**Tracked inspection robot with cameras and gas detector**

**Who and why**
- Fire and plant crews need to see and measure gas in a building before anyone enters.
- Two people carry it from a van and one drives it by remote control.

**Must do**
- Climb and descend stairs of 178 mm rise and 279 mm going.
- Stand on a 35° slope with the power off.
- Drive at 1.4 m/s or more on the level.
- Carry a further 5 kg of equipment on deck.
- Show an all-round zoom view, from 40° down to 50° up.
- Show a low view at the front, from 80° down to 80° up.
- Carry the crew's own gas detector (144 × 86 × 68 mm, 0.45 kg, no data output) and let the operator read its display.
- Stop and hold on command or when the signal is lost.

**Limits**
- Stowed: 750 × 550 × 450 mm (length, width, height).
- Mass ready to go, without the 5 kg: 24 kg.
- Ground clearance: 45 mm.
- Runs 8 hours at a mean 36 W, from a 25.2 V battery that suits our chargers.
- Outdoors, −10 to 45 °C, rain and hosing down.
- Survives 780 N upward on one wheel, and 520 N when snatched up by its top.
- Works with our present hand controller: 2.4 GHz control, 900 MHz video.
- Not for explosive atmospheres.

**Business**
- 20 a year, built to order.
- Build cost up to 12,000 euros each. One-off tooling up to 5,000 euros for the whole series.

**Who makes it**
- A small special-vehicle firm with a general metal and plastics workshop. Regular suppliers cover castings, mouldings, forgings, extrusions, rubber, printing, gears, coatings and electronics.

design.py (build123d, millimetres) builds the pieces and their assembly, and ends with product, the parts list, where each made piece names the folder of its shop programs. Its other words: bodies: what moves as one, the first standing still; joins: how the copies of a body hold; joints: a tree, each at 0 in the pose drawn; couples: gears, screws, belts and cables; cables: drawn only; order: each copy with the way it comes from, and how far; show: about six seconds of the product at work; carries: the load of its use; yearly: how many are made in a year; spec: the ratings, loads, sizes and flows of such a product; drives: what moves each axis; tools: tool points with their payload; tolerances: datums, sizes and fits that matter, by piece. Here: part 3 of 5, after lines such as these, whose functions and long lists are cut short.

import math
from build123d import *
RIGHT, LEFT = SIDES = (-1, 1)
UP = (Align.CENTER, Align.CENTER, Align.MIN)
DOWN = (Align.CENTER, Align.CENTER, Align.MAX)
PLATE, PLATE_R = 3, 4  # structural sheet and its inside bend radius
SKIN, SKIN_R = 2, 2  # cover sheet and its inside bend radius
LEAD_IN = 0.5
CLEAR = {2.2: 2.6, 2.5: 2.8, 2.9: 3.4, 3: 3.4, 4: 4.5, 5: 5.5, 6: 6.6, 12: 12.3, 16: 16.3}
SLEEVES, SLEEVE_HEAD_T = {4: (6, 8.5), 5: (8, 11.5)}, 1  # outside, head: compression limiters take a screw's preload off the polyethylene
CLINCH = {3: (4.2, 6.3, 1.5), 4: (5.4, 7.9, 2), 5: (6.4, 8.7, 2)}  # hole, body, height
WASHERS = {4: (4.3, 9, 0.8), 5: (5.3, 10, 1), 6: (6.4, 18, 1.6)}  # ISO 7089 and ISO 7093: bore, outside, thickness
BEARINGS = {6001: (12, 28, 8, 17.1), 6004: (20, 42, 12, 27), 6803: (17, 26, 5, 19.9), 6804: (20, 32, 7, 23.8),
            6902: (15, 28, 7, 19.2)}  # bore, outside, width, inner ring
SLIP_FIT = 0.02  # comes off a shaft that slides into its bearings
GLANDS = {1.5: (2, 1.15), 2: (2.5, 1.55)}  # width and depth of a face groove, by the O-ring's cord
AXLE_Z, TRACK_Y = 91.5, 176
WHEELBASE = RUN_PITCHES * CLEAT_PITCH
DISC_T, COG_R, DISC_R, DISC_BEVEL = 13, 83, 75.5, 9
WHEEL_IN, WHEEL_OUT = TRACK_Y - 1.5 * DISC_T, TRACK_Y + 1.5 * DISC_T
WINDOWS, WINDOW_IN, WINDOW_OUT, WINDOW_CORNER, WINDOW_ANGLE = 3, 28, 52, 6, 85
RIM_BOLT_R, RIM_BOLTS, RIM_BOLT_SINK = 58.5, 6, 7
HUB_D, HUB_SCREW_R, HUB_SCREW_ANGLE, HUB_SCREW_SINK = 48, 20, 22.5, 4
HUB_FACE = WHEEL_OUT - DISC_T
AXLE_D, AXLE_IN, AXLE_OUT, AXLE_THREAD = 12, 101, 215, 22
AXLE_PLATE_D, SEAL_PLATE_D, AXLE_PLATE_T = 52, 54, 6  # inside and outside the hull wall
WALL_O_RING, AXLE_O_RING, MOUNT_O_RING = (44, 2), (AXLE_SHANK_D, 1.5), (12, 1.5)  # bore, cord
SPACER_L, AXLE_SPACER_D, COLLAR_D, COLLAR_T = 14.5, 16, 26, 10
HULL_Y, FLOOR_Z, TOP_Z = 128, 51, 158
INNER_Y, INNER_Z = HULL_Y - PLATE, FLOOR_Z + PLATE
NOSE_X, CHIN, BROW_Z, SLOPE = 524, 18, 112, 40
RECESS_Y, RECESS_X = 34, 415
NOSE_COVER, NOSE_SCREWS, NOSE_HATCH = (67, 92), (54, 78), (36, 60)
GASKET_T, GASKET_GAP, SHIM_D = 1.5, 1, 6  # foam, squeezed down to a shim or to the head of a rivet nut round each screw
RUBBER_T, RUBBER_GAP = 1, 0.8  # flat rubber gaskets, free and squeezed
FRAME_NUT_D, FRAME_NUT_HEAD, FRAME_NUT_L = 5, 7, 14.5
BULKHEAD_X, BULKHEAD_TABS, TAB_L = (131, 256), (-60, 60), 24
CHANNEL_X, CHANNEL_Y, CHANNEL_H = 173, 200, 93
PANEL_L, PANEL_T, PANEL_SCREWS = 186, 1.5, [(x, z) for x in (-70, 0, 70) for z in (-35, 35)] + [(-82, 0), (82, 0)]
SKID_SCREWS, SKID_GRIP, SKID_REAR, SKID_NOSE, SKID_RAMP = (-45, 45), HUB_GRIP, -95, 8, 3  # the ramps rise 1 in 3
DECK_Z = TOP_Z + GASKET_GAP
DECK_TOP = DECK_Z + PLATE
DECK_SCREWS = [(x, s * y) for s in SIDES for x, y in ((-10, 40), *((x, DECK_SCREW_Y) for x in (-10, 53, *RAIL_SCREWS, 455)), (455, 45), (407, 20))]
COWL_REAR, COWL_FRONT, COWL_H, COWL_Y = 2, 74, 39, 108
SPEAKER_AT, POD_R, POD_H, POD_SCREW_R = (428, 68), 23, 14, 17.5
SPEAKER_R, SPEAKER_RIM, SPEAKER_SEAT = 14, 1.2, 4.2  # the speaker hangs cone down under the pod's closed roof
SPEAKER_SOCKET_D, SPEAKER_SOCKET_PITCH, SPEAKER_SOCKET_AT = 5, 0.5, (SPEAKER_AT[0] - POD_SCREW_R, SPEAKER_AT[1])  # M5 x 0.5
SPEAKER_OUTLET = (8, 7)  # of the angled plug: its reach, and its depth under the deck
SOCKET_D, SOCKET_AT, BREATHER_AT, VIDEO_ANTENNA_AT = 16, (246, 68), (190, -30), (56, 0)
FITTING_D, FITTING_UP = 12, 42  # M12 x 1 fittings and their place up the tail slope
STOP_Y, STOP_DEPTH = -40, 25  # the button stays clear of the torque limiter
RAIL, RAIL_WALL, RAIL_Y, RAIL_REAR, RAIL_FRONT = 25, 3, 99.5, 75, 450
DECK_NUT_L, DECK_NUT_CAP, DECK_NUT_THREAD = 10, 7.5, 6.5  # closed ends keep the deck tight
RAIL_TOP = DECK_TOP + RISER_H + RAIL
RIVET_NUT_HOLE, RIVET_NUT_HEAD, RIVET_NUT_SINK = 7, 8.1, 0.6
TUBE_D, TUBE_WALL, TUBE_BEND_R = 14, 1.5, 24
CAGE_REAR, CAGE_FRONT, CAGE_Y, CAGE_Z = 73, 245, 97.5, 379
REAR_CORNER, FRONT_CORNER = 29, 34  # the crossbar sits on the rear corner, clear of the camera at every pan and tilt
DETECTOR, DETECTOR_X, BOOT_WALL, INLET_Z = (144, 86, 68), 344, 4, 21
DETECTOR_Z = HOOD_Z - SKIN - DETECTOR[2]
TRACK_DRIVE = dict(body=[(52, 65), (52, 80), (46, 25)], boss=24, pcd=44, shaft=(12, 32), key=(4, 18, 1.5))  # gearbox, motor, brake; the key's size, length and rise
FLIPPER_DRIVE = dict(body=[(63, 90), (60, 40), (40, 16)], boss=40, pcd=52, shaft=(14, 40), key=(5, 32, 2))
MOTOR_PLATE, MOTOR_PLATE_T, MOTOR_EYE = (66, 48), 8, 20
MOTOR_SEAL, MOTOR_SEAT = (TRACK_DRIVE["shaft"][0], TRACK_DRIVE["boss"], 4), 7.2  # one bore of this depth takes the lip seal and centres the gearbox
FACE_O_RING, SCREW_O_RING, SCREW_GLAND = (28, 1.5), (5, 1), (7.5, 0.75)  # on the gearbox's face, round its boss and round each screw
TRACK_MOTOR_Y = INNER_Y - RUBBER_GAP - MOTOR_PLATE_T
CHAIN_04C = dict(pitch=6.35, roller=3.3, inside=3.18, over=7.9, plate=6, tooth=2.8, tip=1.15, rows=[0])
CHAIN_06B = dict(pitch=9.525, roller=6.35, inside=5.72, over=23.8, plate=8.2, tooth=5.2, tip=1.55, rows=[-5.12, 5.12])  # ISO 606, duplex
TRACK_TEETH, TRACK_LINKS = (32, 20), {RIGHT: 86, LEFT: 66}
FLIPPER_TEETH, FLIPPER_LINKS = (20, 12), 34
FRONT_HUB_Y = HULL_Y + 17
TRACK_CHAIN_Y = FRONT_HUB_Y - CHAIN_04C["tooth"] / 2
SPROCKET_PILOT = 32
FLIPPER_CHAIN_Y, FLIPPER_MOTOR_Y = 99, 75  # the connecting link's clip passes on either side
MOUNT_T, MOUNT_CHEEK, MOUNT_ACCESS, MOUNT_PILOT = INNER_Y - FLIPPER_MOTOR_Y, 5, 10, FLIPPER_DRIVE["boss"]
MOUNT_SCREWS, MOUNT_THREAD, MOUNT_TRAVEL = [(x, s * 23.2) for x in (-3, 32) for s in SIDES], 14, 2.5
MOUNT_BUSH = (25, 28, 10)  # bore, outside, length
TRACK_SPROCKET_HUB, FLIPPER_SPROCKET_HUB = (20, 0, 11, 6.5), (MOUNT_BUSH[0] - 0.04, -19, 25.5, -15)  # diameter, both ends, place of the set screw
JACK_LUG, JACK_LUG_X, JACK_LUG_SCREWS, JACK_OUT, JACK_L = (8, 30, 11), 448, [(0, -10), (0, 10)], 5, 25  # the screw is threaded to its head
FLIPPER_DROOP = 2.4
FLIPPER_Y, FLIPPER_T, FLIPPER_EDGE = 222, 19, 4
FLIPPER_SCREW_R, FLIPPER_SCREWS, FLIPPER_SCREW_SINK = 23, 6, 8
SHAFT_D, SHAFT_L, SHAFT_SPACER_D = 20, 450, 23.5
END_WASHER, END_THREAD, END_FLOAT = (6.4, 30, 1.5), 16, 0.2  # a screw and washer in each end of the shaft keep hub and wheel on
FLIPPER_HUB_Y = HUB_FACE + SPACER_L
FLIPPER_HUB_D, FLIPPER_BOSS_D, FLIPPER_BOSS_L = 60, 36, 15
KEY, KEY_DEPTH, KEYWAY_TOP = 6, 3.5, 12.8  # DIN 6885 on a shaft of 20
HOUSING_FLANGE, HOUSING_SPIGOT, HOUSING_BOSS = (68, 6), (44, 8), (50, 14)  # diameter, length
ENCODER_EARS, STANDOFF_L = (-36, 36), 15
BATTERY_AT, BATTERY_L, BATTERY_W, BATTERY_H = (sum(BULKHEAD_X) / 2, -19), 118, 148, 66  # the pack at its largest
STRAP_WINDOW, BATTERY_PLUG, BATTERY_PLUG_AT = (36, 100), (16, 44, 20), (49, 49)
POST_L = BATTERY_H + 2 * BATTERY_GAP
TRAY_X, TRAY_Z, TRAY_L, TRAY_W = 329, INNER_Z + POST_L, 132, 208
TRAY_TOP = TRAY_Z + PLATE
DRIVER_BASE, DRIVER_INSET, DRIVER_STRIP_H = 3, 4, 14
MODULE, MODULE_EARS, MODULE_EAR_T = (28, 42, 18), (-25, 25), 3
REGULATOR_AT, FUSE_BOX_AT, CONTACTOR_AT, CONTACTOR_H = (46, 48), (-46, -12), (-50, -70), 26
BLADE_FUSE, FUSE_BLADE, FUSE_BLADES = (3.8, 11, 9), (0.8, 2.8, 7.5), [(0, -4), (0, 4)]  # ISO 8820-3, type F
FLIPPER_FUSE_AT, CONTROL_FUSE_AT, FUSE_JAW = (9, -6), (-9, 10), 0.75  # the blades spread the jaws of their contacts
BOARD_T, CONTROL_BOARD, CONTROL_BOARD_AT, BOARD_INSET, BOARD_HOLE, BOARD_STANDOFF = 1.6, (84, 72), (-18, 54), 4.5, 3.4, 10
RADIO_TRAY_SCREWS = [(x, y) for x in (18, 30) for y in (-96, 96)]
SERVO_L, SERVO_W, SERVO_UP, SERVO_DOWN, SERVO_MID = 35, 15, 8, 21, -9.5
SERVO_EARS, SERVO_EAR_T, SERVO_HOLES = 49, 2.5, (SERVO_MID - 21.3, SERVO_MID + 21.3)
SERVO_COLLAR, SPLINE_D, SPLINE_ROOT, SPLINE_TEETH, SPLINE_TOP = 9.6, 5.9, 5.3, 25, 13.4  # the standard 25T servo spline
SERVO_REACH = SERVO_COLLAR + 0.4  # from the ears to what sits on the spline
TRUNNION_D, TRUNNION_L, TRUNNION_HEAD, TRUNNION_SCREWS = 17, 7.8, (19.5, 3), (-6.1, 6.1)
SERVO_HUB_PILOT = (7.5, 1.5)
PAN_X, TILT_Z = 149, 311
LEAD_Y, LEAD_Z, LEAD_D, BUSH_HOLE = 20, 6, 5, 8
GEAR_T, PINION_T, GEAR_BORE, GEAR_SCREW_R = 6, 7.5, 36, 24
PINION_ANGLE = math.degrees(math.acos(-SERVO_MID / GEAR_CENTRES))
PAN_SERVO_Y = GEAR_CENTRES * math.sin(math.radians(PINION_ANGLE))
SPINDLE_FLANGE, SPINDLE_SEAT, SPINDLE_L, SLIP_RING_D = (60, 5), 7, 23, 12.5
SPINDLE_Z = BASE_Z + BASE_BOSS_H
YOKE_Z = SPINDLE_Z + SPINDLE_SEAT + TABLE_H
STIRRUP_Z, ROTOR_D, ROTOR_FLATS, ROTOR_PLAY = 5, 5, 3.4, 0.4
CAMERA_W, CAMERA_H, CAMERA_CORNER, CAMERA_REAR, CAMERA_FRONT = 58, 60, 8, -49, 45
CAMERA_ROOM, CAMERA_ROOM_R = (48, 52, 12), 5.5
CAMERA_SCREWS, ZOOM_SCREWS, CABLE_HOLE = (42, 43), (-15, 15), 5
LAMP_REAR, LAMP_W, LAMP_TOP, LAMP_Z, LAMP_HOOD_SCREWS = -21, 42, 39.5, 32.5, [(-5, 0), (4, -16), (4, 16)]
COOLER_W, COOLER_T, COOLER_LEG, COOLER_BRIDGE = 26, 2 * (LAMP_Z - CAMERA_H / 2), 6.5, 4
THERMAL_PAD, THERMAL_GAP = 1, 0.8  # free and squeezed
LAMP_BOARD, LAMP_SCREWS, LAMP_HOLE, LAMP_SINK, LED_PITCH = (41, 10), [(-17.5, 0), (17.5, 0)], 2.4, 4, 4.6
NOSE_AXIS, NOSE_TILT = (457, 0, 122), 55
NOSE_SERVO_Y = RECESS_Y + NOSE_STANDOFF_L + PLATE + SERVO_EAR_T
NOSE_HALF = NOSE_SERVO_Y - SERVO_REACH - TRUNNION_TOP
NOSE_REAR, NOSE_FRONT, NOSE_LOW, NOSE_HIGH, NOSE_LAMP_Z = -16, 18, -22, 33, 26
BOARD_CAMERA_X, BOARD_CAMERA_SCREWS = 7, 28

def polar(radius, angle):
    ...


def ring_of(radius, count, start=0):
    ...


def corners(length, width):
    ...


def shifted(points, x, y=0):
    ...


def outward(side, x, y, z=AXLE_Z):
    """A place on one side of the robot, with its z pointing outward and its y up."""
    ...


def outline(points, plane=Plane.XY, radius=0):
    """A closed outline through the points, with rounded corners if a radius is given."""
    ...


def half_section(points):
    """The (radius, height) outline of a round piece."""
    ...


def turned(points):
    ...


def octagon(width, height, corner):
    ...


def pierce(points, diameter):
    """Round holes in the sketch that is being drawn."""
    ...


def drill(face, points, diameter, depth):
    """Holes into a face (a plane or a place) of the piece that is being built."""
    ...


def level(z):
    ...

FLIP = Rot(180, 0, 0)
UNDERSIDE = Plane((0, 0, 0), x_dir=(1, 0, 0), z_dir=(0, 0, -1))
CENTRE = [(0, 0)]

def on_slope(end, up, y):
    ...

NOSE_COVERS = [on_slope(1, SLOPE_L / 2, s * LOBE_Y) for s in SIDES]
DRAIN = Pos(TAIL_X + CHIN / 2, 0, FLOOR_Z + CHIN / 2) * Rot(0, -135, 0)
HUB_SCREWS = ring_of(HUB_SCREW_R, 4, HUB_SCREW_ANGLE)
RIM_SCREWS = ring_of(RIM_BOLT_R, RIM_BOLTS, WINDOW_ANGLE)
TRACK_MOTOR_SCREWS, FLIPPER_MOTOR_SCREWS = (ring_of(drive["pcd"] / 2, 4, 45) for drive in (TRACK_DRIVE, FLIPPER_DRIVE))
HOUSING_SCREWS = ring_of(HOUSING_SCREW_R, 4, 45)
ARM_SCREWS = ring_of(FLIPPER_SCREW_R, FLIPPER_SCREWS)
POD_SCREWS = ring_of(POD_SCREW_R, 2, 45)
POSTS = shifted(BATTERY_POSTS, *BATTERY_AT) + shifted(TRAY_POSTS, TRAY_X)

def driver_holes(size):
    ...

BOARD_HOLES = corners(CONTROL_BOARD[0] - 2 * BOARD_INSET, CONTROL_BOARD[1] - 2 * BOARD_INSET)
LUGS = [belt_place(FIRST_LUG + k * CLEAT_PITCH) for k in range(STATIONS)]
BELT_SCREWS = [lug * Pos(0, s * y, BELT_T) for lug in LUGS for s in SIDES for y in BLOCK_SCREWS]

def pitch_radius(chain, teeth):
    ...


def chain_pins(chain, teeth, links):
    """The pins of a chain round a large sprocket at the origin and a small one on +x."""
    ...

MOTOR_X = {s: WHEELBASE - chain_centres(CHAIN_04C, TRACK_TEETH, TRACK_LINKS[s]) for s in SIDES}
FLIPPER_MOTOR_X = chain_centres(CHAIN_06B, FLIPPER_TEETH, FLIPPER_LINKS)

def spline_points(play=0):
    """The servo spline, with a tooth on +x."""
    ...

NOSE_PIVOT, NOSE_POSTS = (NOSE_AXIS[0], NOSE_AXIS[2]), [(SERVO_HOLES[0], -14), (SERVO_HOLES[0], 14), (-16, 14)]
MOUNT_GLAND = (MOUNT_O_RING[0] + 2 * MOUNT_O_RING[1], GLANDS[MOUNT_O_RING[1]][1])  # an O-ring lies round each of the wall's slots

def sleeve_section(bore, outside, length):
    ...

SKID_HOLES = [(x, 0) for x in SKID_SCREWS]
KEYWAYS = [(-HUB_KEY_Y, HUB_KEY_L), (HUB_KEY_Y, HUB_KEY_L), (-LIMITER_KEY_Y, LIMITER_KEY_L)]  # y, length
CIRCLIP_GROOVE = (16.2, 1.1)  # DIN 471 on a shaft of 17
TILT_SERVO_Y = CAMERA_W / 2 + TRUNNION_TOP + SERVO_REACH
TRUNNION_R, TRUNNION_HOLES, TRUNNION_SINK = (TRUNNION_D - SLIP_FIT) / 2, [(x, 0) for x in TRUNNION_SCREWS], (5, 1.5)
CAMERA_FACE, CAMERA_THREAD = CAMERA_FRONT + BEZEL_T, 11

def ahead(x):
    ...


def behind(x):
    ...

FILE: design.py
COOLER_L, COOLER_LEGS = NOSE_FRONT - NOSE_REAR - LAMP_SINK - THERMAL_GAP, [(s * (COOLER_W - COOLER_LEG) / 2, 0) for s in SIDES]


def make_lamp_heat_sink():  # straddles a lamp's plug, and leads its heat to the camera's housing or back
    with BuildPart() as sink:
        with BuildSketch():
            Rectangle(COOLER_W, COOLER_L, align=(Align.CENTER, Align.MIN))
            RectangleRounded(COOLER_W - 2 * COOLER_LEG, 2 * (COOLER_L - COOLER_BRIDGE), 3, mode=Mode.SUBTRACT)
        extrude(amount=COOLER_T)
    return sink.part


def make_thermal_pad():
    with BuildPart() as pad:
        Box(COOLER_LEG, COOLER_T, THERMAL_PAD, align=DOWN)
    return pad.part


def make_control_board():
    with BuildPart() as board:
        with BuildSketch():
            Rectangle(*CONTROL_BOARD)
            pierce(BOARD_HOLES, BOARD_HOLE)
        extrude(amount=BOARD_T)
    return board.part


# ================================================================ Bought parts

def screw(head, d, length, key):
    """A screw from its head's outline, with a hexagon socket in its top."""
    top = head[-1][1]
    with BuildPart() as part:
        revolve(half_section([(0, -length), (0.39 * d, -length), (d / 2, 0.11 * d - length), *head, (0, top)]), Axis.Z)
        with BuildSketch(level(top)):
            RegularPolygon(key / 2, 6, major_radius=False)
        extrude(amount=-0.4 * d, mode=Mode.SUBTRACT)
    return part.part


def make_cap_screw(d, length):  # ISO 4762
    head, key = {3: (5.5, 2.5), 4: (7, 3), 5: (8.5, 4), 6: (10, 5)}[d]
    return screw([(d / 2, 0), (head / 2, 0), (head / 2, d)], d, length, key)


def make_button_screw(d, length):  # ISO 7380
    return screw([(d / 2, 0), (0.95 * d, 0), (0.95 * d, 0.08 * d), (0.8 * d, 0.3 * d), (0.42 * d, 0.55 * d)], d, length, {2.5: 1.5, 3: 2, 4: 2.5, 5: 3, 6: 4}[d])


def make_flat_screw(d, length):  # ISO 10642
    return screw([(d / 2, -0.62 * d), (1.12 * d, 0)], d, length, 2)


def make_hexagon_screw(d, length):  # ISO 4017
    with BuildPart() as part:
        with BuildSketch():
            RegularPolygon(0.8 * d, 6, major_radius=False)
        extrude(amount=0.7 * d)
        revolve(half_section([(0, -length), (0.39 * d, -length), (d / 2, 0.11 * d - length), (d / 2, 0), (0, 0)]), Axis.Z)
    return part.part


def make_set_screw(d, length):  # ISO 4026
    return screw([(d / 2, 0)], d, length, d / 2)


def make_tapping_screw(d, length):
    with BuildPart() as part:
        revolve(half_section([(0, -length), (0.1 * d, -length), (d / 2, 0.8 * d - length), (d / 2, 0), (0.95 * d, 0), (0.95 * d, 0.48 * d), (0.62 * d, 0.83 * d),
                              (0, 0.83 * d)]), Axis.Z)
        with Locations((0, 0, 0.83 * d)), PolarLocations(0, 2, 0, 180):
            Box(d, 0.22 * d, 0.8 * d, mode=Mode.SUBTRACT)
    return part.part


def make_wood_screw(d, length):
    return turned([(0, -length), (0.1, -length), (d / 2, 1.2 * d - length), (d / 2, -d / 2), (d, 0), (0.4 * d, 0), (0, -0.4 * d)])


def hexagon_nut(d, height, collar=0):
    flats = {4: 7, 12: 18, 16: 24}[d]
    with BuildPart() as nut:
        with BuildSketch():
            RegularPolygon(flats / 2, 6, major_radius=False)
        extrude(amount=height)
        if collar:
            Cylinder(0.45 * flats, height + collar, align=UP)
        Hole(d / 2)
    return nut.part


def make_lock_nut(d):  # ISO 10511
    return hexagon_nut(d, *{4: (3.2, 1.8), 12: (10.8, 3.6)}[d])


def make_thin_nut(d, fine_pitch=None):  # ISO 4035
    return hexagon_nut(d, d / 2)


def make_washer(d):
    return make_ring(*WASHERS[d])


def make_o_ring(bore, cord):
    with BuildPart() as ring:
        Torus((bore + cord) / 2, cord / 2)
    return ring.part


def make_standoff(d, length):
    return make_ring(d, CLINCH[d][0], length)


def make_ring(bore, outside, length):
    return turned(sleeve_section(bore, outside, length))


def make_clinch_nut(d):
    shank, body, height = CLINCH[d]
    return turned([(d / 2, -0.9), (shank / 2, -0.9), (shank / 2, 0), (body / 2, 0), (body / 2, height), (d / 2, height)])


def make_deck_nut():  # M5, self-clinching, closed end
    (shank, body, height), cap = CLINCH[5], DECK_NUT_CAP / 2
    return turned([(2.5, -0.9), (shank / 2, -0.9), (shank / 2, 0), (body / 2, 0), (body / 2, height), (cap, height), (cap, DECK_NUT_L), (0, DECK_NUT_L),
                   (0, DECK_NUT_THREAD), (2.5, DECK_NUT_THREAD)])


def make_stud(d, length):
    return turned([(0, 0), (d / 2, 0), (d / 2, length - 0.5), (d / 2 - 0.5, length), (0, length)])


def make_rivet_nut():  # M5, reduced head
    return turned([(2.5, -11.9), (3.5, -11.9), (3.5, 0), (3.95, 0), (3.95, RIVET_NUT_SINK), (2.8, RIVET_NUT_SINK), (2.8, -6.4), (2.5, -6.4)])


def make_frame_nut():  # M3, flat head, closed end
    r, head, end = FRAME_NUT_D / 2, FRAME_NUT_HEAD / 2, -FRAME_NUT_L
    return turned([(0, end), (r, end), (r, 0), (head, 0), (head, GASKET_GAP), (1.8, GASKET_GAP), (1.8, -5), (1.5, -5), (1.5, end + 1), (0, end + 1)])


def make_sleeve(d, grip, sizes=None):  # a headed compression limiter; its head lies on z = 0
    bore, (r, head) = d / 2 + 0.2, (size / 2 for size in sizes or SLEEVES[d])
    return turned([(bore, -grip), (r - 0.3, -grip), (r, 0.3 - grip), (r, 0), (head, 0), (head, SLEEVE_HEAD_T), (bore, SLEEVE_HEAD_T)])


def make_blind_grommet(hole):
    r, lip = hole / 2, hole / 2 + 2
    return turned([(0, 1.5), (lip - 1, 1.5), (lip, 0), (r, 0), (r, -PLATE), (r + 0.8, -PLATE), (r - 0.5, -PLATE - 2), (r - 2, -PLATE - 2), (r - 2, 0), (0, 0)])


def make_insert(d, length):
    return turned(shifted(sleeve_section(d, d + 1, length), 0, -length))


def make_post():  # hexagon standoff, M4
    with BuildPart() as post:
        with BuildSketch():
            RegularPolygon(3.5, 6, major_radius=False)
        extrude(amount=POST_L)
        for end in (UNDERSIDE, level(POST_L)):
            drill(end, CENTRE, 4, 11)
    return post.part


def make_knob(d, length, head, collar, height):
    with BuildPart() as knob:
        revolve(half_section([(0, -length), (d / 2, -length), (d / 2, 0), (1.2 * d, 0), (1.2 * d, collar), (head / 2, collar), (head / 2, height - 1), (head / 2 - 1.5, height),
                              (d / 2, height), (d / 2, height - 0.6), (0, height - 0.6)]), Axis.Z)
        drill(level(height), ring_of(head / 2 + 0.4, 16), 2, height - collar)
    return knob.part


def make_inner_ring(bearing):
    bore, _, width, ring = BEARINGS[bearing]
    r = bore / 2
    return turned([(r + 0.3, 0), (ring / 2, 0), (ring / 2, width), (r + 0.3, width), (r, width - 0.3), (r, 0.3)])


def make_outer_ring(bearing):
    _, outside, width, ring = BEARINGS[bearing]
    r, inside = outside / 2, ring / 2 + 0.3
    return turned([(inside, 0), (r - 0.3, 0), (r, 0.3), (r, width - 0.3), (r - 0.3, width), (inside, width)])


def make_shaft_seal(bore, outside, width):
    r, rim, wall, lip = bore / 2, outside / 2, 0.3 * width, 0.7 * width
    return turned([(r + 1.5, 0), (rim, 0), (rim, width), (rim - wall, width), (rim - wall, wall), (r + 2.5, wall), (r + 2.5, width - 0.5), (r + 1.5, width - 0.5),
                   (r, lip + 0.2), (r, lip - 0.2), (r + 1.5, wall)])


def make_circlip():  # DIN 471, 17 x 1
    inner = CIRCLIP_GROOVE[0] / 2
    with BuildPart() as clip:
        with BuildSketch():
            with Locations((0, 0.45)):
                Circle(inner + 1.85)
            with Locations((0, -inner - 1)):
                RectangleRounded(10, 5, 1)
            pierce(CENTRE, 2 * inner)
            pierce([(s * 3.3, -inner - 1.7) for s in SIDES], 1.7)
            Rectangle(3.3, 2 * inner, align=(Align.CENTER, Align.MAX), mode=Mode.SUBTRACT)
        extrude(amount=1)
    return clip.part


def make_key(size, length):  # DIN 6885 A
    with BuildPart() as key:
        with BuildSketch():
            SlotOverall(length, size)
        extrude(amount=size)
    return key.part


def make_collar():
    with BuildPart() as collar:
        Cylinder(COLLAR_D / 2, COLLAR_T, align=UP)
        chamfer(collar.edges().filter_by(GeomType.CIRCLE), LEAD_IN)
        Hole((AXLE_D - SLIP_FIT) / 2)
        Box(1.2, COLLAR_D, COLLAR_T, align=(Align.CENTER, Align.MIN, Align.MIN), mode=Mode.SUBTRACT)
        drill(ahead(COLLAR_D / 2), [(9.3, COLLAR_T / 2)], 6, COLLAR_D / 2 - 3)
        with Locations(ahead(3)), Locations((9.3, COLLAR_T / 2)):  # its clamp screw
            Cylinder(2.6, 3, align=UP)
            Cylinder(1.5, 8, align=DOWN)
    return collar.part


def make_rail_cap():
    with BuildPart() as cap:
        with Locations((0, 0, 3)):
            Box(RAIL + 3.6, RAIL + 3.6, 17, align=DOWN)
        fillet(cap.edges() - cap.edges().group_by(Axis.Z)[0], 2.5)
        with BuildSketch():
            RectangleRounded(RAIL - 0.08, RAIL - 0.08, 1)
        extrude(amount=-14, mode=Mode.SUBTRACT)
        drill(level(3), CENTRE, 7, 0.5)
    return cap.part


def drive_length(drive):
    return sum(length for _, length in drive["body"])


def make_gearmotor(drive):
    with BuildPart() as motor:
        face = 0
        for diameter, length in drive["body"]:
            with Locations((0, 0, face)):
                Cylinder(diameter / 2, length, align=DOWN)
            chamfer(motor.edges().group_by(Axis.Z)[0], 1)
            face -= length
        Cylinder((drive["boss"] - SLIP_FIT) / 2, PLATE, align=UP)
        drill(level(PLATE), CENTRE, drive["shaft"][0] + 0.1, PLATE + 10)
        drill(level(0), ring_of(drive["pcd"] / 2, 4, 45), 5, 10)
    return motor.part


def key_seat(drive):
    """The floor of the keyway in a gear motor's shaft."""
    (diameter, length), (key, key_l, rise) = drive["shaft"], drive["key"]
    return Pos(diameter / 2 + rise - key, 0, length - 2 - key_l / 2) * Rot(0, 90, 0)


def make_gearmotor_shaft(drive):
    (diameter, length), key = drive["shaft"], make_key(*drive["key"][:2])
    with BuildPart() as shaft:
        with Locations((0, 0, length)):
            Cylinder(diameter / 2, length + 10, align=DOWN)
        chamfer(shaft.edges().group_by(Axis.Z)[-1], LEAD_IN)
        with Locations(key_seat(drive)):
            add(key, mode=Mode.SUBTRACT)
    return shaft.part

def sprocket_outline(chain, teeth, bore):
    pitch_r, seat = pitch_radius(chain, teeth), 0.51 * chain["roller"]
    with BuildSketch(mode=Mode.PRIVATE) as gap:
        Circle(seat)
        x, y = polar(seat, 120)
        add(outline([(x, -y), (x + 2 * y, -y - seat), (x + 2 * y, y + seat), (x, y)]))
    with BuildSketch() as sprocket:
        Circle(pitch_r + chain["tip"])
        with PolarLocations(pitch_r, teeth):
            add(gap.sketch, mode=Mode.SUBTRACT)
        pierce(CENTRE, bore)
    return sprocket.sketch


def tooth_rows(chain, teeth, bore):
    """Adds a row of teeth for each strand of the chain to the sprocket that is being built."""
    for z in chain["rows"]:
        extrude(Pos(0, 0, z) * sprocket_outline(chain, teeth, bore), chain["tooth"] / 2, both=True)


def make_motor_sprocket(drive, chain, teeth, hub):
    (hub_d, start, end, screw_z), bore, (key, _, rise) = hub, drive["shaft"][0], drive["key"]
    with BuildPart() as sprocket:
        with Locations((0, 0, start)):
            Cylinder(hub_d / 2, end - start, align=UP)
        chamfer(sprocket.edges().group_by(Axis.Z)[-1], LEAD_IN)
        Hole(bore / 2)
        tooth_rows(chain, teeth, bore)
        Box(bore / 2 + rise + 0.3, key, 2 * end, align=(Align.MIN, Align.CENTER, Align.CENTER), mode=Mode.SUBTRACT)
        drill(Plane.XZ, [(0, screw_z)], 4, hub_d / 2)
    return sprocket.part


def make_wheel_sprocket():
    with BuildPart() as sprocket:
        with BuildSketch():
            add(sprocket_outline(CHAIN_04C, TRACK_TEETH[0], SPROCKET_PILOT))
            pierce(HUB_SCREWS, CLEAR[4])
        extrude(amount=CHAIN_04C["tooth"] / 2, both=True)
    return sprocket.part


def make_chain(chain, teeth, links):  # the links are drawn as one loop
    pins = chain_pins(chain, teeth, links)
    middles = [Location((p + q) / 2, (0, 0, math.degrees(math.atan2(q.Y - p.Y, q.X - p.X)))) for p, q in zip(pins, pins[1:] + pins[:1])]
    with BuildPart() as loop:
        faces = [-chain["over"] / 2, *(z + s * chain["inside"] / 2 for z in chain["rows"] for s in SIDES), chain["over"] / 2]
        for low, high in zip(faces[::2], faces[1::2]):
            with BuildSketch(level(low)):
                with Locations(*middles):
                    Rectangle(0.7 * chain["pitch"], 0.75 * chain["plate"])
                with Locations(*pins):
                    Circle(chain["plate"] / 2)
            extrude(amount=high - low)
        with Locations(*pins), Locations(*[(0, 0, z) for z in chain["rows"]]):
            Cylinder(chain["roller"] / 2, chain["inside"])
    return loop.part


LIMITER_D, LIMITER_LININGS, LIMITER_BARREL, LIMITER_NECK = 68, 62, 32, 44
LIMITER_DRUM, LIMITER_ENDS, LIMITER_SCREW_Z = (-41, -17), (-57, 12), -53


def make_limiter_hub():
    """Hub, pack of friction plates, disc spring and adjusting nut of the slip clutch."""
    r, barrel, pack, collar = SHAFT_D / 2, LIMITER_BARREL / 2, LIMITER_LININGS / 2, CHAIN_06B["rows"][1] + CHAIN_06B["tooth"] / 2
    (start, end), mouth, floor = LIMITER_ENDS, LIMITER_DRUM[0], LIMITER_DRUM[1] - 4
    with BuildPart() as hub:
        revolve(half_section([(r, start), (barrel, start), (barrel, mouth), (pack - 2, mouth + 3), (pack, mouth + 4), (pack, floor), (barrel, floor), (barrel, collar),
                              (barrel + 3, collar), (barrel + 3, end), (r, end)]), Axis.Z)
        with BuildSketch(level(mouth)):
            RegularPolygon(20.5, 6, major_radius=False)
            pierce(CENTRE, SHAFT_D)
        extrude(amount=-7)
        Box(KEYWAY_TOP, KEY, -2 * start, align=(Align.MIN, Align.CENTER, Align.CENTER), mode=Mode.SUBTRACT)
        drill(Plane.XZ.offset(barrel), [(0, LIMITER_SCREW_Z)], 5, barrel)
    return hub.part


def make_limiter_sprocket():
    """The slip clutch's drum, with the sprocket beside it."""
    barrel, neck, pack, rim, (mouth, back) = LIMITER_BARREL / 2, LIMITER_NECK / 2, LIMITER_LININGS / 2, LIMITER_D / 2, LIMITER_DRUM
    with BuildPart() as sprocket:
        revolve(half_section([(barrel, back - 4), (pack, back - 4), (pack, mouth), (rim, mouth), (rim, back), (neck, back), (neck, CHAIN_06B["rows"][1]),
                              (barrel, CHAIN_06B["rows"][1])]), Axis.Z)
        tooth_rows(CHAIN_06B, FLIPPER_TEETH[0], LIMITER_BARREL)
    return sprocket.part


def make_encoder_case():
    with BuildPart() as case:
        with BuildSketch():
            SlotCenterToCenter(2 * ENCODER_EARS[1], 10)
            pierce([(x, 0) for x in ENCODER_EARS], CLEAR[3])
        extrude(amount=-2)
        Cylinder(23, 10)
        Hole(14.2)
    return case.part


ENCODER_SCREW_Z = -8.5


def make_encoder_rotor():
    with BuildPart() as rotor:
        revolve(half_section(shifted(sleeve_section(SHAFT_D, 28, 17), 0, -12)), Axis.Z)
        drill(Plane.XZ, [(0, ENCODER_SCREW_Z)], 4, 14)
    return rotor.part


def make_servo_case():
    with BuildPart() as case:
        with BuildSketch(level(-SERVO_DOWN)), Locations((SERVO_MID, 0)):
            RectangleRounded(SERVO_L, SERVO_W, 1.5)
        extrude(amount=SERVO_DOWN + SERVO_UP)
        with BuildSketch():
            with Locations((SERVO_MID, 0)):
                RectangleRounded(SERVO_EARS, SERVO_W, 1.5)
            pierce([(x, 0) for x in SERVO_HOLES], CLEAR[3])
        extrude(amount=SERVO_EAR_T)
        Cylinder(5.5, SERVO_COLLAR, align=UP)
        drill(level(SERVO_COLLAR), CENTRE, SPLINE_D + 0.1, 3)
    return case.part


def make_servo_output():
    with BuildPart() as output:
        with Locations((0, 0, SERVO_COLLAR)):
            Cylinder(SPLINE_D / 2, 3, align=DOWN)
        extrude(outline(spline_points(SLIP_FIT), level(SERVO_COLLAR)), SPLINE_TOP - SERVO_COLLAR)
        drill(level(SPLINE_TOP), CENTRE, 3, 5)
    return output.part


def make_servo_hub():
    with BuildPart() as hub:
        Cylinder(TRUNNION_HEAD[0] / 2, TRUNNION_HEAD[1], align=UP)
        Cylinder(SERVO_HUB_PILOT[0] / 2 - 0.02, SERVO_HUB_PILOT[1], align=DOWN)
        extrude(outline(spline_points()), TRUNNION_HEAD[1], both=True, mode=Mode.SUBTRACT)
        drill(level(TRUNNION_HEAD[1]), TRUNNION_HOLES, CLEAR[2.5], TRUNNION_HEAD[1])
        drill(level(TRUNNION_HEAD[1]), TRUNNION_HOLES, *TRUNNION_SINK)
    return hub.part


def make_slip_ring_case():
    r = SLIP_RING_D / 2
    return turned([(0, -17), (r, -17), (r, 0), (8, 0), (8, 1.5), (2.6, 1.5), (2.6, -4), (0, -4)])


def make_slip_ring_rotor():
    with BuildPart() as rotor:
        Cylinder(ROTOR_D / 2, 8)
        with Locations(*[(s * (ROTOR_FLATS + ROTOR_D) / 2, 0, 1.5) for s in SIDES]):
            Box(ROTOR_D, ROTOR_D, ROTOR_D, align=UP, mode=Mode.SUBTRACT)
    return rotor.part


def make_zoom_camera():
    floor = -CAMERA_ROOM[1] / 2
    with BuildPart() as camera:
        extrude(outline(shifted(octagon(40, 46, 10), 0, floor + 23), ahead(CAMERA_REAR + 5)), 72)
        with Locations(ahead(CAMERA_FRONT + 2)):
            Cylinder(19.5, 20, align=DOWN)
            Cone(13, 17.5, 4, align=DOWN, mode=Mode.SUBTRACT)
        drill(UNDERSIDE.offset(-floor), [(x, 0) for x in ZOOM_SCREWS], 3, 5)
    return camera.part


def make_zoom_lens():
    with BuildPart() as lens:
        with BuildSketch(Plane.XZ):
            with BuildLine():
                Polyline((0, 3), (0, 0), (13, 0), (13, 0.5))
                RadiusArc((0, 3), (13, 0.5), 35)
            make_face()
        revolve(axis=Axis.Z)
    return lens.part


def make_board_camera():
    with BuildPart() as camera:
        with BuildSketch():
            RectangleRounded(33, 33, 2)
            pierce(corners(BOARD_CAMERA_SCREWS, BOARD_CAMERA_SCREWS), CLEAR[2.2])
        extrude(amount=-BOARD_T)
        Box(16, 16, 4, align=UP)
        revolve(half_section([(0, 4), (7, 4), (7, 15), (9, 15), (9, 21), (7, 21), (5, 20), (0, 20.5)]), Axis.Z)
    return camera.part


PLUG_SPIGOT = (BATTERY_PLUG[0] - 4, BATTERY_PLUG[1] - 8, 8)


def make_battery():
    with BuildPart() as pack:
        Box(BATTERY_L, BATTERY_W, BATTERY_H, align=UP)
        fillet(pack.edges(), 3)
        with BuildSketch(Plane.YZ), Locations((0, BATTERY_H)):  # its pull strap
            SlotOverall(STRAP_WINDOW[1] - 10, 24)
            SlotOverall(STRAP_WINDOW[1] - 13, 21, mode=Mode.SUBTRACT)
        extrude(amount=10, both=True)
        with Locations((*BATTERY_PLUG_AT, BATTERY_H)):
            Box(*PLUG_SPIGOT, align=DOWN, mode=Mode.SUBTRACT)
    return pack.part


def make_battery_plug():
    with BuildPart() as plug:
        Box(*BATTERY_PLUG, align=UP)
        fillet(plug.edges().filter_by(Axis.Z), 2)
        Box(*PLUG_SPIGOT, align=DOWN)
    return plug.part


def make_driver(size):
    """A motor driver: base plate, finned sink and a terminal strip along each end."""
    with BuildPart() as driver:
        with BuildSketch():
            Rectangle(*size)
            pierce(driver_holes(size), CLEAR[3])
        extrude(amount=DRIVER_BASE)
        with GridLocations(0, 6, 1, size[1] // 6):
            Box(size[0] - 30, 2, 18, align=UP)
        with GridLocations(size[0] - 10, 0, 2, 1):
            Box(10, size[1] - 18, DRIVER_STRIP_H, align=UP)
    return driver.part


def make_module(size=MODULE, ears=MODULE_EARS):
    with BuildPart() as module:
        Box(*size, align=UP)
        fillet(module.edges().filter_by(Axis.Z), 2)
        with BuildSketch():
            SlotCenterToCenter(2 * ears[1], 7, rotation=90)
            pierce([(0, y) for y in ears], CLEAR[3])
        extrude(amount=MODULE_EAR_T)
    return module.part


def make_fuse_box():  # the main fuse is bolted down under its lid
    with BuildPart() as box:
        add(make_module())
        with Locations(level(MODULE[2])), Locations(FLIPPER_FUSE_AT, CONTROL_FUSE_AT), Locations(*FUSE_BLADES):
            Box(FUSE_JAW, *FUSE_BLADE[1:], align=DOWN, mode=Mode.SUBTRACT)
    return box.part


def make_blade_fuse():
    with BuildPart() as fuse:
        Box(*BLADE_FUSE, align=UP)
        with Locations(*FUSE_BLADES):
            Box(*FUSE_BLADE, align=DOWN)
    return fuse.part


def make_fitting(head, tail, neck=FITTING_D):
    """A panel fitting with a threaded neck: its head's outline, and its length behind the panel's face."""
    r = neck / 2
    return turned([(0, -tail), (r - 1, -tail), (r - 1, -11), (r, -11), (r, 0), *head, (0, head[-1][1])])


def make_socket(neck, tail):
    r = neck / 2
    return make_fitting([(r + 2, 0), (r + 2, 2), (r, 2), (r, 10)], tail, neck)


def make_charge_cap():
    r = FITTING_D / 2
    return turned([(r, 3), (r + 1.5, 3), (r + 1.5, 12), (r + 0.5, 13), (0, 13), (0, 10), (r, 10)])


def make_video_antenna():  # a quarter wave over the cowl
    return make_fitting([(8, 0), (8, 3), (4.5, 6), (4, 25), (2.5, 30), (2, 85), (1, 86)], 16)


def make_control_antenna():  # its knuckle stands it upright, with the dipole above the hood
    with BuildPart() as antenna:
        add(make_fitting([(8, 0), (8, 3), (5, 5), (5, 16)], 16))
        with Locations(Pos(0, 0, 16) * Rot(0, SLOPE, 0)):
            Cylinder(6, 11, rotation=(90, 0, 0))
            Cone(4.5, 3, 140, align=UP)
    return antenna.part


def make_master_switch():
    with BuildPart() as switch:
        revolve(half_section([(0, 0), (FITTING_D / 2, 0), (FITTING_D / 2, 11), (2, 12), (3, 25), (0, 26)]), Axis.Z)
        Box(20, 30, 22, align=DOWN)
    return switch.part


def make_stop_button():
    return make_fitting([(11, 0), (11, 2), (8, 3), (8, 8), (14.5, 11), (14.5, 17), (12, 20)], STOP_DEPTH, SOCKET_D)


def make_turret_plug():
    r = SOCKET_D / 2
    return turned([(r, 3), (r + 1.5, 3), (r + 1.5, 14), (r, 15), (r, 24), (3.5, 32), (0, 32), (0, 10), (r, 10)])


def make_lead_connector():
    neck = BUSH_HOLE / 2 - 0.1
    return turned([(0, -PLATE), (neck, -PLATE), (neck, 0), (5.5, 0), (5.5, 2), (3.5, 6), (0, 6)])


def make_speaker():
    return turned([(0, -5), (6.75, -5), (6.75, -3.2), (11, -3.2), (SPEAKER_R - 1.5, -SPEAKER_RIM), (SPEAKER_R, -SPEAKER_RIM), (SPEAKER_R, 0), (12, 0), (5, -1.6), (0, -0.8)])


def make_speaker_socket():
    r = SPEAKER_SOCKET_D / 2
    return turned([(0, -PLATE), (r, -PLATE), (r, 0), (r + 1.5, 0), (r + 1.5, 2), (r, 2), (r, 5), (0, 5)])


def make_speaker_plug():
    r = SPEAKER_SOCKET_D / 2
    with BuildPart() as plug:
        revolve(half_section([(r, 2.5), (r + 1, 2.5), (r + 1, 10), (0, 10), (0, 5), (r, 5)]), Axis.Z)
        with Locations(behind(0)), Locations((0, SPEAKER_OUTLET[1])):
            Cylinder(1.8, SPEAKER_OUTLET[0], align=UP)
    return plug.part


def detector_body():
    with BuildPart() as body:
        with BuildSketch(level(BOOT_WALL)):
            RectangleRounded(DETECTOR[0] - 2 * BOOT_WALL, DETECTOR[1] - 2 * BOOT_WALL, 8)
        extrude(amount=DETECTOR[2] - 2 * BOOT_WALL - 1)
    return body.part


DETECTOR_FACE, DISPLAY, DISPLAY_X = (130, 64), (52, 46), 30
KEYPAD, KEYPAD_X, DETECTOR_RIM = (50, 15), -16, 3


def make_detector_boot():
    length, width, height = DETECTOR
    with BuildPart() as boot:
        with BuildSketch():
            RectangleRounded(length, width, 12)
        extrude(amount=height)
        fillet(boot.edges().group_by(Axis.Z)[0], 6)
        fillet(boot.edges().group_by(Axis.Z)[-1], 2)
        with BuildSketch(level(height)):  # bumpers that stand up in the hood's window
            with Locations(*[(x, s * 21) for x in (-65, 69) for s in SIDES]):
                SlotOverall(13, 5, rotation=90)
            with Locations(*[(x, s * 36) for x in (-38, -4) for s in SIDES]):
                SlotOverall(15, 5)
        extrude(amount=2.5, taper=20)
        with Locations(ahead(length / 2)):
            with Locations((0, INLET_Z)):
                Cone(16, 14, 5, align=UP)
            with Locations((-22, INLET_Z)):
                Cone(4.5, 3, 5, align=UP)
        drill(ahead(length / 2 + 1), [(-27.5, INLET_Z + 4), (-24, INLET_Z + 8)], 1.8, 3)  # the pump's vents
        add(detector_body(), mode=Mode.SUBTRACT)
        with BuildSketch(level(height)):
            RectangleRounded(*DETECTOR_FACE, 10)
        extrude(amount=-2 * BOOT_WALL, mode=Mode.SUBTRACT)
        with BuildSketch(ahead(length / 2)), Locations(*[(s * 23, 45) for s in SIDES]):  # alarm lamp windows
            RectangleRounded(11, 24, 3)
        extrude(amount=-BOOT_WALL, mode=Mode.SUBTRACT)
        with BuildSketch(Plane.XZ), Locations((50, 45)):
            RectangleRounded(16, 24, 3)
        extrude(amount=width, both=True, mode=Mode.SUBTRACT)
    return boot.part


def make_detector_case():
    return detector_body()


def make_detector_face():
    with BuildPart() as face:
        with BuildSketch():
            RectangleRounded(*DETECTOR_FACE, 10)
        extrude(amount=3)
        chamfer(face.edges().group_by(Axis.Z)[-1], 1.5)
        with BuildSketch(level(3)):  # raised rims round display and keys
            with Locations((DISPLAY_X, 0)):
                RectangleRounded(*(side + 2 * DETECTOR_RIM for side in DISPLAY), 5 + DETECTOR_RIM)
            with Locations((KEYPAD_X, 0)):
                SlotOverall(*(side + 2 * DETECTOR_RIM for side in KEYPAD), rotation=90)
        extrude(amount=1)
        with BuildSketch(level(3)):
            with Locations((DISPLAY_X, 0)):
                RectangleRounded(*DISPLAY, 5)
            with Locations((KEYPAD_X, 0)):
                SlotOverall(*KEYPAD, rotation=90)
            with Locations((-38, 0)):
                Circle(2.5)
        extrude(amount=2, both=True, mode=Mode.SUBTRACT)
    return face.part


def make_detector_display():
    with BuildPart() as display:
        with BuildSketch(level(1)), Locations((DISPLAY_X, 0)):
            RectangleRounded(*DISPLAY, 5)
        extrude(amount=1)
    return display.part


def make_detector_keys():
    with BuildPart() as keys:
        with BuildSketch(level(1)), Locations((KEYPAD_X, 0)):
            SlotOverall(*KEYPAD, rotation=90)
        extrude(amount=1.2)
        with Locations((KEYPAD_X, 0, 1)), GridLocations(0, 11, 1, 4):
            Cylinder(4, 2.2, align=UP)
    return keys.part


def make_detector_inlet():
    return turned([(0, 5), (12.5, 5), (12.5, 13), (11, 14), (0, 14)])


def make_detector_filter():
    return turned([(0, 14), (6, 14), (13, 18), (14, 19), (14, 22), (12.5, 23.5), (0, 24.5)])


# ================================================================ Where the copies stand

def on(frames, points=CENTRE, z=0, turn=Location()):
    """Places at the points of each frame, at a height z over it."""
    frames = frames if isinstance(frames, list) else [frames]
    return [frame * Pos(x, y, z) * turn for frame in frames for x, y in points]


def both(x, y, z=AXLE_Z, frame=Location()):
    return [frame * outward(s, x, y, z) for s in SIDES]


def forward(places):
    """A right and a left place, each with its x pointing forward."""
    return [places[0], places[1] * HALF_TURN]


ORIGIN, QUARTER_TURN, HALF_TURN, ON_EDGE = Location(), Rot(0, 0, 90), Rot(0, 0, 180), Rot(90, 0, 0)
SWING = Pos(0, 0, AXLE_Z) * Rot(0, FLIPPER_DROOP, 0)
NOSE = Pos(*NOSE_AXIS) * Rot(0, -NOSE_TILT, 0)
TURRET, CAMERA = Pos(PAN_X, 0, YOKE_Z), Pos(PAN_X, 0, TILT_Z)
SPINDLE = Pos(PAN_X, 0, SPINDLE_Z) * Rot(0, 0, PINION_ANGLE)
TRAY, BATTERY_BAY, GAS = Pos(TRAY_X, 0, TRAY_TOP), Pos(*BATTERY_AT, INNER_Z), Pos(DETECTOR_X, 0, DETECTOR_Z)
FRONT_AXLES, REAR_AXLES = both(WHEELBASE, 0), both(0, 0)
WHEELS = FRONT_AXLES + REAR_AXLES
BELTS = both(WHEELBASE / 2, TRACK_Y)
CHANNELS = both(CHANNEL_X, HULL_Y, FLOOR_Z + CHANNEL_H / 2)
SKID_BEDS = [Pos(CHANNEL_X, s * TRACK_Y, z) * turn for s in SIDES for z, turn in ((FLOOR_Z, FLIP), (FLOOR_Z + CHANNEL_H, ORIGIN))]
TRACK_MOTORS = [outward(s, MOTOR_X[s], TRACK_MOTOR_Y) for s in SIDES]
TRACK_SPROCKETS = [outward(s, MOTOR_X[s], TRACK_CHAIN_Y) * FLIP for s in SIDES]  # hubs toward the hull
FLIPPER_MOTOR = outward(RIGHT, FLIPPER_MOTOR_X, FLIPPER_MOTOR_Y)
FLIPPER_SPROCKET = outward(RIGHT, FLIPPER_MOTOR_X, FLIPPER_CHAIN_Y)
FLIPPER_HUBS = on(both(0, FLIPPER_HUB_Y, 0, SWING), turn=QUARTER_TURN)
ARMS = forward(both(0, FLIPPER_Y, 0, SWING))
LIMITER = SWING * outward(RIGHT, 0, FLIPPER_CHAIN_Y, 0) * QUARTER_TURN
ENCODER, ENCODER_HOLES = outward(LEFT, 0, HULL_Y - STANDOFF_L), [(x, 0) for x in ENCODER_EARS]
JACKS = [Pos(WHEELBASE - SEAL_PLATE_D / 2, s * (HULL_Y + JACK_OUT), AXLE_Z) * Rot(0, -90, 0) for s in SIDES]
NOSE_WALL = outward(RIGHT, NOSE_AXIS[0], 0, NOSE_AXIS[2])
NOSE_SERVO = NOSE_WALL * Pos(0, 0, NOSE_SERVO_Y) * FLIP
PAN_SERVO = TURRET * Pos(-SERVO_MID, PAN_SERVO_Y, SERVO_EAR_T) * FLIP
PINION = TURRET * Pos(-SERVO_MID, PAN_SERVO_Y, SERVO_EAR_T - SERVO_REACH - PINION_T) * Rot(0, 0, PINION_ANGLE)
TILT_SERVO = CAMERA * outward(RIGHT, 0, TILT_SERVO_Y, 0) * QUARTER_TURN * FLIP
EAR_HOLES = [(x, 0) for x in SERVO_HOLES]
TRUNNIONS = both(0, CAMERA_W / 2, 0, CAMERA) + both(0, NOSE_HALF, 0, NOSE)
LAMPS = [CAMERA * Location(ahead(CAMERA_FACE - LAMP_SINK)) * Pos(0, LAMP_Z), NOSE * Location(ahead(NOSE_FRONT - LAMP_SINK)) * Pos(0, NOSE_LAMP_Z)]
LOOKING, LOOKING_BACK = Location(ahead(0)), Location(behind(0))
RAILS = [Pos(0, s * RAIL_Y, RAIL_TOP) for s in SIDES]
TAIL = on_slope(-1, FITTING_UP, 0)
DECK_SOCKET = Pos(*SOCKET_AT, DECK_TOP)
POD, SPEAKER_SOCKET = Pos(*SPEAKER_AT, DECK_TOP + RUBBER_GAP), Pos(*SPEAKER_SOCKET_AT, DECK_Z) * FLIP
FUSE_BOX = TRAY * Pos(*FUSE_BOX_AT)
VIDEO_ANTENNA = Pos(*VIDEO_ANTENNA_AT, DECK_TOP + COWL_H)
SHAFT_ENDS = both(0, SHAFT_L / 2, 0, SWING)
CAGE_KNEE = Pos(CAGE_REAR + REAR_CORNER, 0, CAGE_Z) * Rot(0, -22.5, 0) * Pos(0, 0, TUBE_BEND_R * (1 - 1 / math.cos(math.pi / 8)))

PLACES = {
    # Hull
    "Belly": [ORIGIN],
    "Top frame": [ORIGIN],
    "Right side plate": [Pos(0, -INNER_Y) * ON_EDGE],
    "Left side plate": [Pos(0, HULL_Y) * ON_EDGE],
    "Right recess cheek": [Pos(0, -RECESS_Y) * ON_EDGE],
    "Left recess cheek": [Pos(0, RECESS_Y + PLATE) * ON_EDGE],
    "Recess back": [Pos(RECESS_X, 0, FLOOR_Z) * LOOKING],
    "Bulkhead": [Pos(x - PLATE / 2, 0, INNER_Z) * LOOKING for x in BULKHEAD_X],
    "Skid channel": CHANNELS,
    "Side panel": on(CHANNELS, z=CHANNEL_Y - HULL_Y),
    "Panel screw": on(CHANNELS, PANEL_SCREWS, CHANNEL_Y - HULL_Y + PANEL_T),
    "Nose gasket": NOSE_COVERS,
    "Nose cover": on(NOSE_COVERS, z=GASKET_GAP),
    "Nose cover screw": on(NOSE_COVERS, corners(*NOSE_SCREWS), GASKET_GAP + SKIN),
    "Frame nut": on(ORIGIN, DECK_SCREWS, TOP_Z),
    "Radio tray nut": on(ORIGIN, RADIO_TRAY_SCREWS, TOP_Z - PLATE, FLIP),
    "Drain screw": [DRAIN],
    "Trunnion access plug": both(NOSE_AXIS[0], HULL_Y, NOSE_AXIS[2]),
    "Screw access plug": on(NOSE_WALL, NOSE_POSTS, HULL_Y),
    "Floor stud": on(ORIGIN, POSTS, FLOOR_Z),
    # Deck
    "Deck gasket": [Pos(0, 0, TOP_Z)],
    "Gasket shim": on(NOSE_COVERS, corners(*NOSE_SCREWS)),
    "Deck": [Pos(0, 0, DECK_Z)],
    "Deck screw": on(ORIGIN, DECK_SCREWS, DECK_TOP),
    "Cowl": [Pos(0, 0, DECK_TOP)],
    "Cowl end": [Pos(0, y, DECK_TOP) * ON_EDGE for y in (SKIN - COWL_Y, COWL_Y)],
    "Pod gasket": on(POD, z=-RUBBER_GAP),
    "Speaker pod": [POD],
    "Speaker": on(POD, z=SPEAKER_SEAT - SPEAKER_RIM, turn=FLIP),
    **dict.fromkeys(("Speaker socket", "Speaker plug"), [SPEAKER_SOCKET]),
    "Pod screw": on(Pos(*SPEAKER_AT), POD_SCREWS, DECK_Z, FLIP),
    # Tracks
    "Track belt": BELTS,
    "Guide block": [belt * lug * turn for belt in BELTS for lug in LUGS for turn in (ORIGIN, HALF_TURN)],
    "Belt screw": [belt * seat for belt in BELTS for seat in BELT_SCREWS],  # the heads bear on the belting's plies
    "Inner disc": on(WHEELS, z=WHEEL_IN + DISC_T, turn=Rot(0, 0, 2 * WINDOW_ANGLE) * FLIP),
    "Cog disc": on(WHEELS, z=WHEEL_IN + DISC_T),
    "Outer disc": on(WHEELS, z=HUB_FACE),
    "Rim sleeve": on(WHEELS, RIM_SCREWS, WHEEL_OUT - RIM_BOLT_SINK),
    "Rim bolt": on(WHEELS, RIM_SCREWS, WHEEL_OUT - RIM_BOLT_SINK + SLEEVE_HEAD_T),
    "Rim washer": on(WHEELS, RIM_SCREWS, WHEEL_IN, FLIP),
    "Rim nut": on(WHEELS, RIM_SCREWS, WHEEL_IN - WASHERS[4][2], FLIP),
    "Hub sleeve": on(WHEELS, HUB_SCREWS, WHEEL_OUT - HUB_SCREW_SINK),
    "Hub screw with thread lock": on(WHEELS, HUB_SCREWS, WHEEL_OUT - HUB_SCREW_SINK + SLEEVE_HEAD_T),
    "Front hub": on(FRONT_AXLES, z=FRONT_HUB_Y),
    "Rear hub": on(REAR_AXLES, z=WHEEL_IN),
    "Stub axle": on(FRONT_AXLES, z=HULL_Y),
    "Axle spacer": on(FRONT_AXLES, z=HUB_FACE),
    "Rear bearing spacer": on(REAR_AXLES, z=WHEEL_IN + BEARINGS[6804][2]),
    "Axle collar": on(FRONT_AXLES, z=HUB_FACE + SPACER_L),
    "Axle plate": on(FRONT_AXLES, z=INNER_Y - AXLE_PLATE_T),
    "Axle seal plate": on(FRONT_AXLES, z=HULL_Y),
    "Axle O-ring": on(FRONT_AXLES, z=HULL_Y + AXLE_PLATE_T - GLANDS[AXLE_O_RING[1]][1] / 2),
    "Wall O-ring": on(WHEELS, z=HULL_Y + GLANDS[WALL_O_RING[1]][1] / 2),
    "Axle nut": on(FRONT_AXLES, z=INNER_Y - AXLE_PLATE_T, turn=FLIP),
    "Jack lug": both(JACK_LUG_X, HULL_Y),
    "Lug screw with thread lock": on(both(JACK_LUG_X, HULL_Y), JACK_LUG_SCREWS, JACK_LUG[2]),
    "Lug nut": on(both(JACK_LUG_X, INNER_Y), JACK_LUG_SCREWS, turn=FLIP),
    "Jack screw with thread lock": on(JACKS, z=JACK_L),
    "Lower skid": [bed * ON_EDGE for bed in SKID_BEDS[::2]],
    "Upper skid": [bed * ON_EDGE for bed in SKID_BEDS[1::2]],
    "Skid sleeve": on(SKID_BEDS, SKID_HOLES, SKID_GRIP),
    "Skid screw with thread lock": on(SKID_BEDS, SKID_HOLES, SKID_GRIP + SLEEVE_HEAD_T),
    "Skid nut": on(SKID_BEDS, SKID_HOLES, -PLATE, FLIP),
    # Track drives
    "Track motor": TRACK_MOTORS,
    "Track motor shaft": TRACK_MOTORS,
    "Motor plate": TRACK_MOTORS,
    "Motor gasket": on(TRACK_MOTORS, z=MOTOR_PLATE_T),
    "Motor shaft seal": on(TRACK_MOTORS, z=MOTOR_SEAT - MOTOR_SEAL[2]),  # its lip faces the weather
    "Motor face O-ring": on(TRACK_MOTORS, z=GLANDS[FACE_O_RING[1]][1] / 2),
    "Motor screw O-ring": on(TRACK_MOTORS, TRACK_MOTOR_SCREWS, SCREW_GLAND[1] / 2),
    "Track motor key": on(TRACK_MOTORS, turn=key_seat(TRACK_DRIVE)),
    "Motor washer": on(TRACK_MOTORS, TRACK_MOTOR_SCREWS, HULL_Y - TRACK_MOTOR_Y),
    "Track motor screw with thread lock": on(TRACK_MOTORS, TRACK_MOTOR_SCREWS, HULL_Y - TRACK_MOTOR_Y + WASHERS[5][2]),  # a spanner reaches them behind the chain
    "Track motor sprocket": TRACK_SPROCKETS,
    "Sprocket set screw with thread lock": on(TRACK_SPROCKETS, [(0, TRACK_DRIVE["shaft"][0] / 2 + 4)], TRACK_SPROCKET_HUB[3], Rot(-90, 0, 0))
    + on(FLIPPER_SPROCKET, [(0, FLIPPER_DRIVE["shaft"][0] / 2 + 4)], FLIPPER_SPROCKET_HUB[3], Rot(-90, 0, 0)),
    "Wheel sprocket": on(FRONT_AXLES, z=TRACK_CHAIN_Y),
    "Sprocket screw with thread lock": on(FRONT_AXLES, HUB_SCREWS, FRONT_HUB_Y - CHAIN_04C["tooth"], FLIP),
    "Right chain": on(FRONT_AXLES[0], z=TRACK_CHAIN_Y, turn=HALF_TURN),
    "Left chain": on(FRONT_AXLES[1], z=TRACK_CHAIN_Y),
    # Flippers
    "Flipper arm": ARMS,

    "Arm sleeve": on(ARMS, ARM_SCREWS, FLIPPER_T - FLIPPER_SCREW_SINK),
    "Arm screw with thread lock": on(ARMS, ARM_SCREWS, FLIPPER_T - FLIPPER_SCREW_SINK + SLEEVE_HEAD_T),
    "End washer": SHAFT_ENDS,
    "End screw with thread lock": on(SHAFT_ENDS, z=END_WASHER[2]),
    "Flipper hub": FLIPPER_HUBS,
    "Flipper shaft": [SWING],
    "Hub key": on(SWING, [(0, y) for y, _ in KEYWAYS[:2]], SHAFT_D / 2 - KEY_DEPTH, QUARTER_TURN),
    "Limiter key": on(SWING, [(0, KEYWAYS[2][0])], SHAFT_D / 2 - KEY_DEPTH, QUARTER_TURN),
    "Shaft set screw with thread lock": on(FLIPPER_HUBS, [(0, -SHAFT_D / 2 - 6)], FLIPPER_BOSS_L / 2, ON_EDGE) + on(LIMITER, [(0, -SHAFT_D / 2 - 6)], LIMITER_SCREW_Z, ON_EDGE),
    "Bearing shield": on(REAR_AXLES, z=WHEEL_IN - SPACER_L),
    "Shaft spacer": on(REAR_AXLES, z=HUB_FACE),
    "Bearing housing": on(REAR_AXLES, z=HULL_Y),
    "Shaft seal": on(REAR_AXLES, z=HULL_Y - HOUSING_SPIGOT[1] + LEAD_IN),  # its lip faces the weather
    "Housing screw with thread lock": on(REAR_AXLES, HOUSING_SCREWS, HULL_Y + HOUSING_FLANGE[1]),
    "Housing nut": on(REAR_AXLES, HOUSING_SCREWS, INNER_Y, FLIP),
    "Torque limiter": [LIMITER],
    "Limiter sprocket": on(REAR_AXLES[0], z=FLIPPER_CHAIN_Y, turn=HALF_TURN),
    "Flipper chain": on(REAR_AXLES[0], z=FLIPPER_CHAIN_Y),
    "Flipper motor": [FLIPPER_MOTOR],
    "Flipper motor shaft": [FLIPPER_MOTOR],
    "Flipper motor key": on(FLIPPER_MOTOR, turn=key_seat(FLIPPER_DRIVE)),
    "Flipper motor sprocket": [FLIPPER_SPROCKET],
    "Flipper motor mount": [FLIPPER_MOTOR],
    "Motor screw with thread lock": on(FLIPPER_MOTOR, FLIPPER_MOTOR_SCREWS, MOUNT_CHEEK),
    "Sprocket bush": on(FLIPPER_MOTOR, z=MOUNT_T - MOUNT_BUSH[2]),
    "Mount O-ring": on(FLIPPER_MOTOR, MOUNT_SCREWS, MOUNT_T - MOUNT_GLAND[1] / 2),
    "Mount washer": on(FLIPPER_MOTOR, MOUNT_SCREWS, MOUNT_T + PLATE),
    "Mount screw with thread lock": on(FLIPPER_MOTOR, MOUNT_SCREWS, MOUNT_T + PLATE + WASHERS[6][2]),
    "Flipper encoder": [ENCODER],
    "Flipper encoder rotor": [ENCODER],
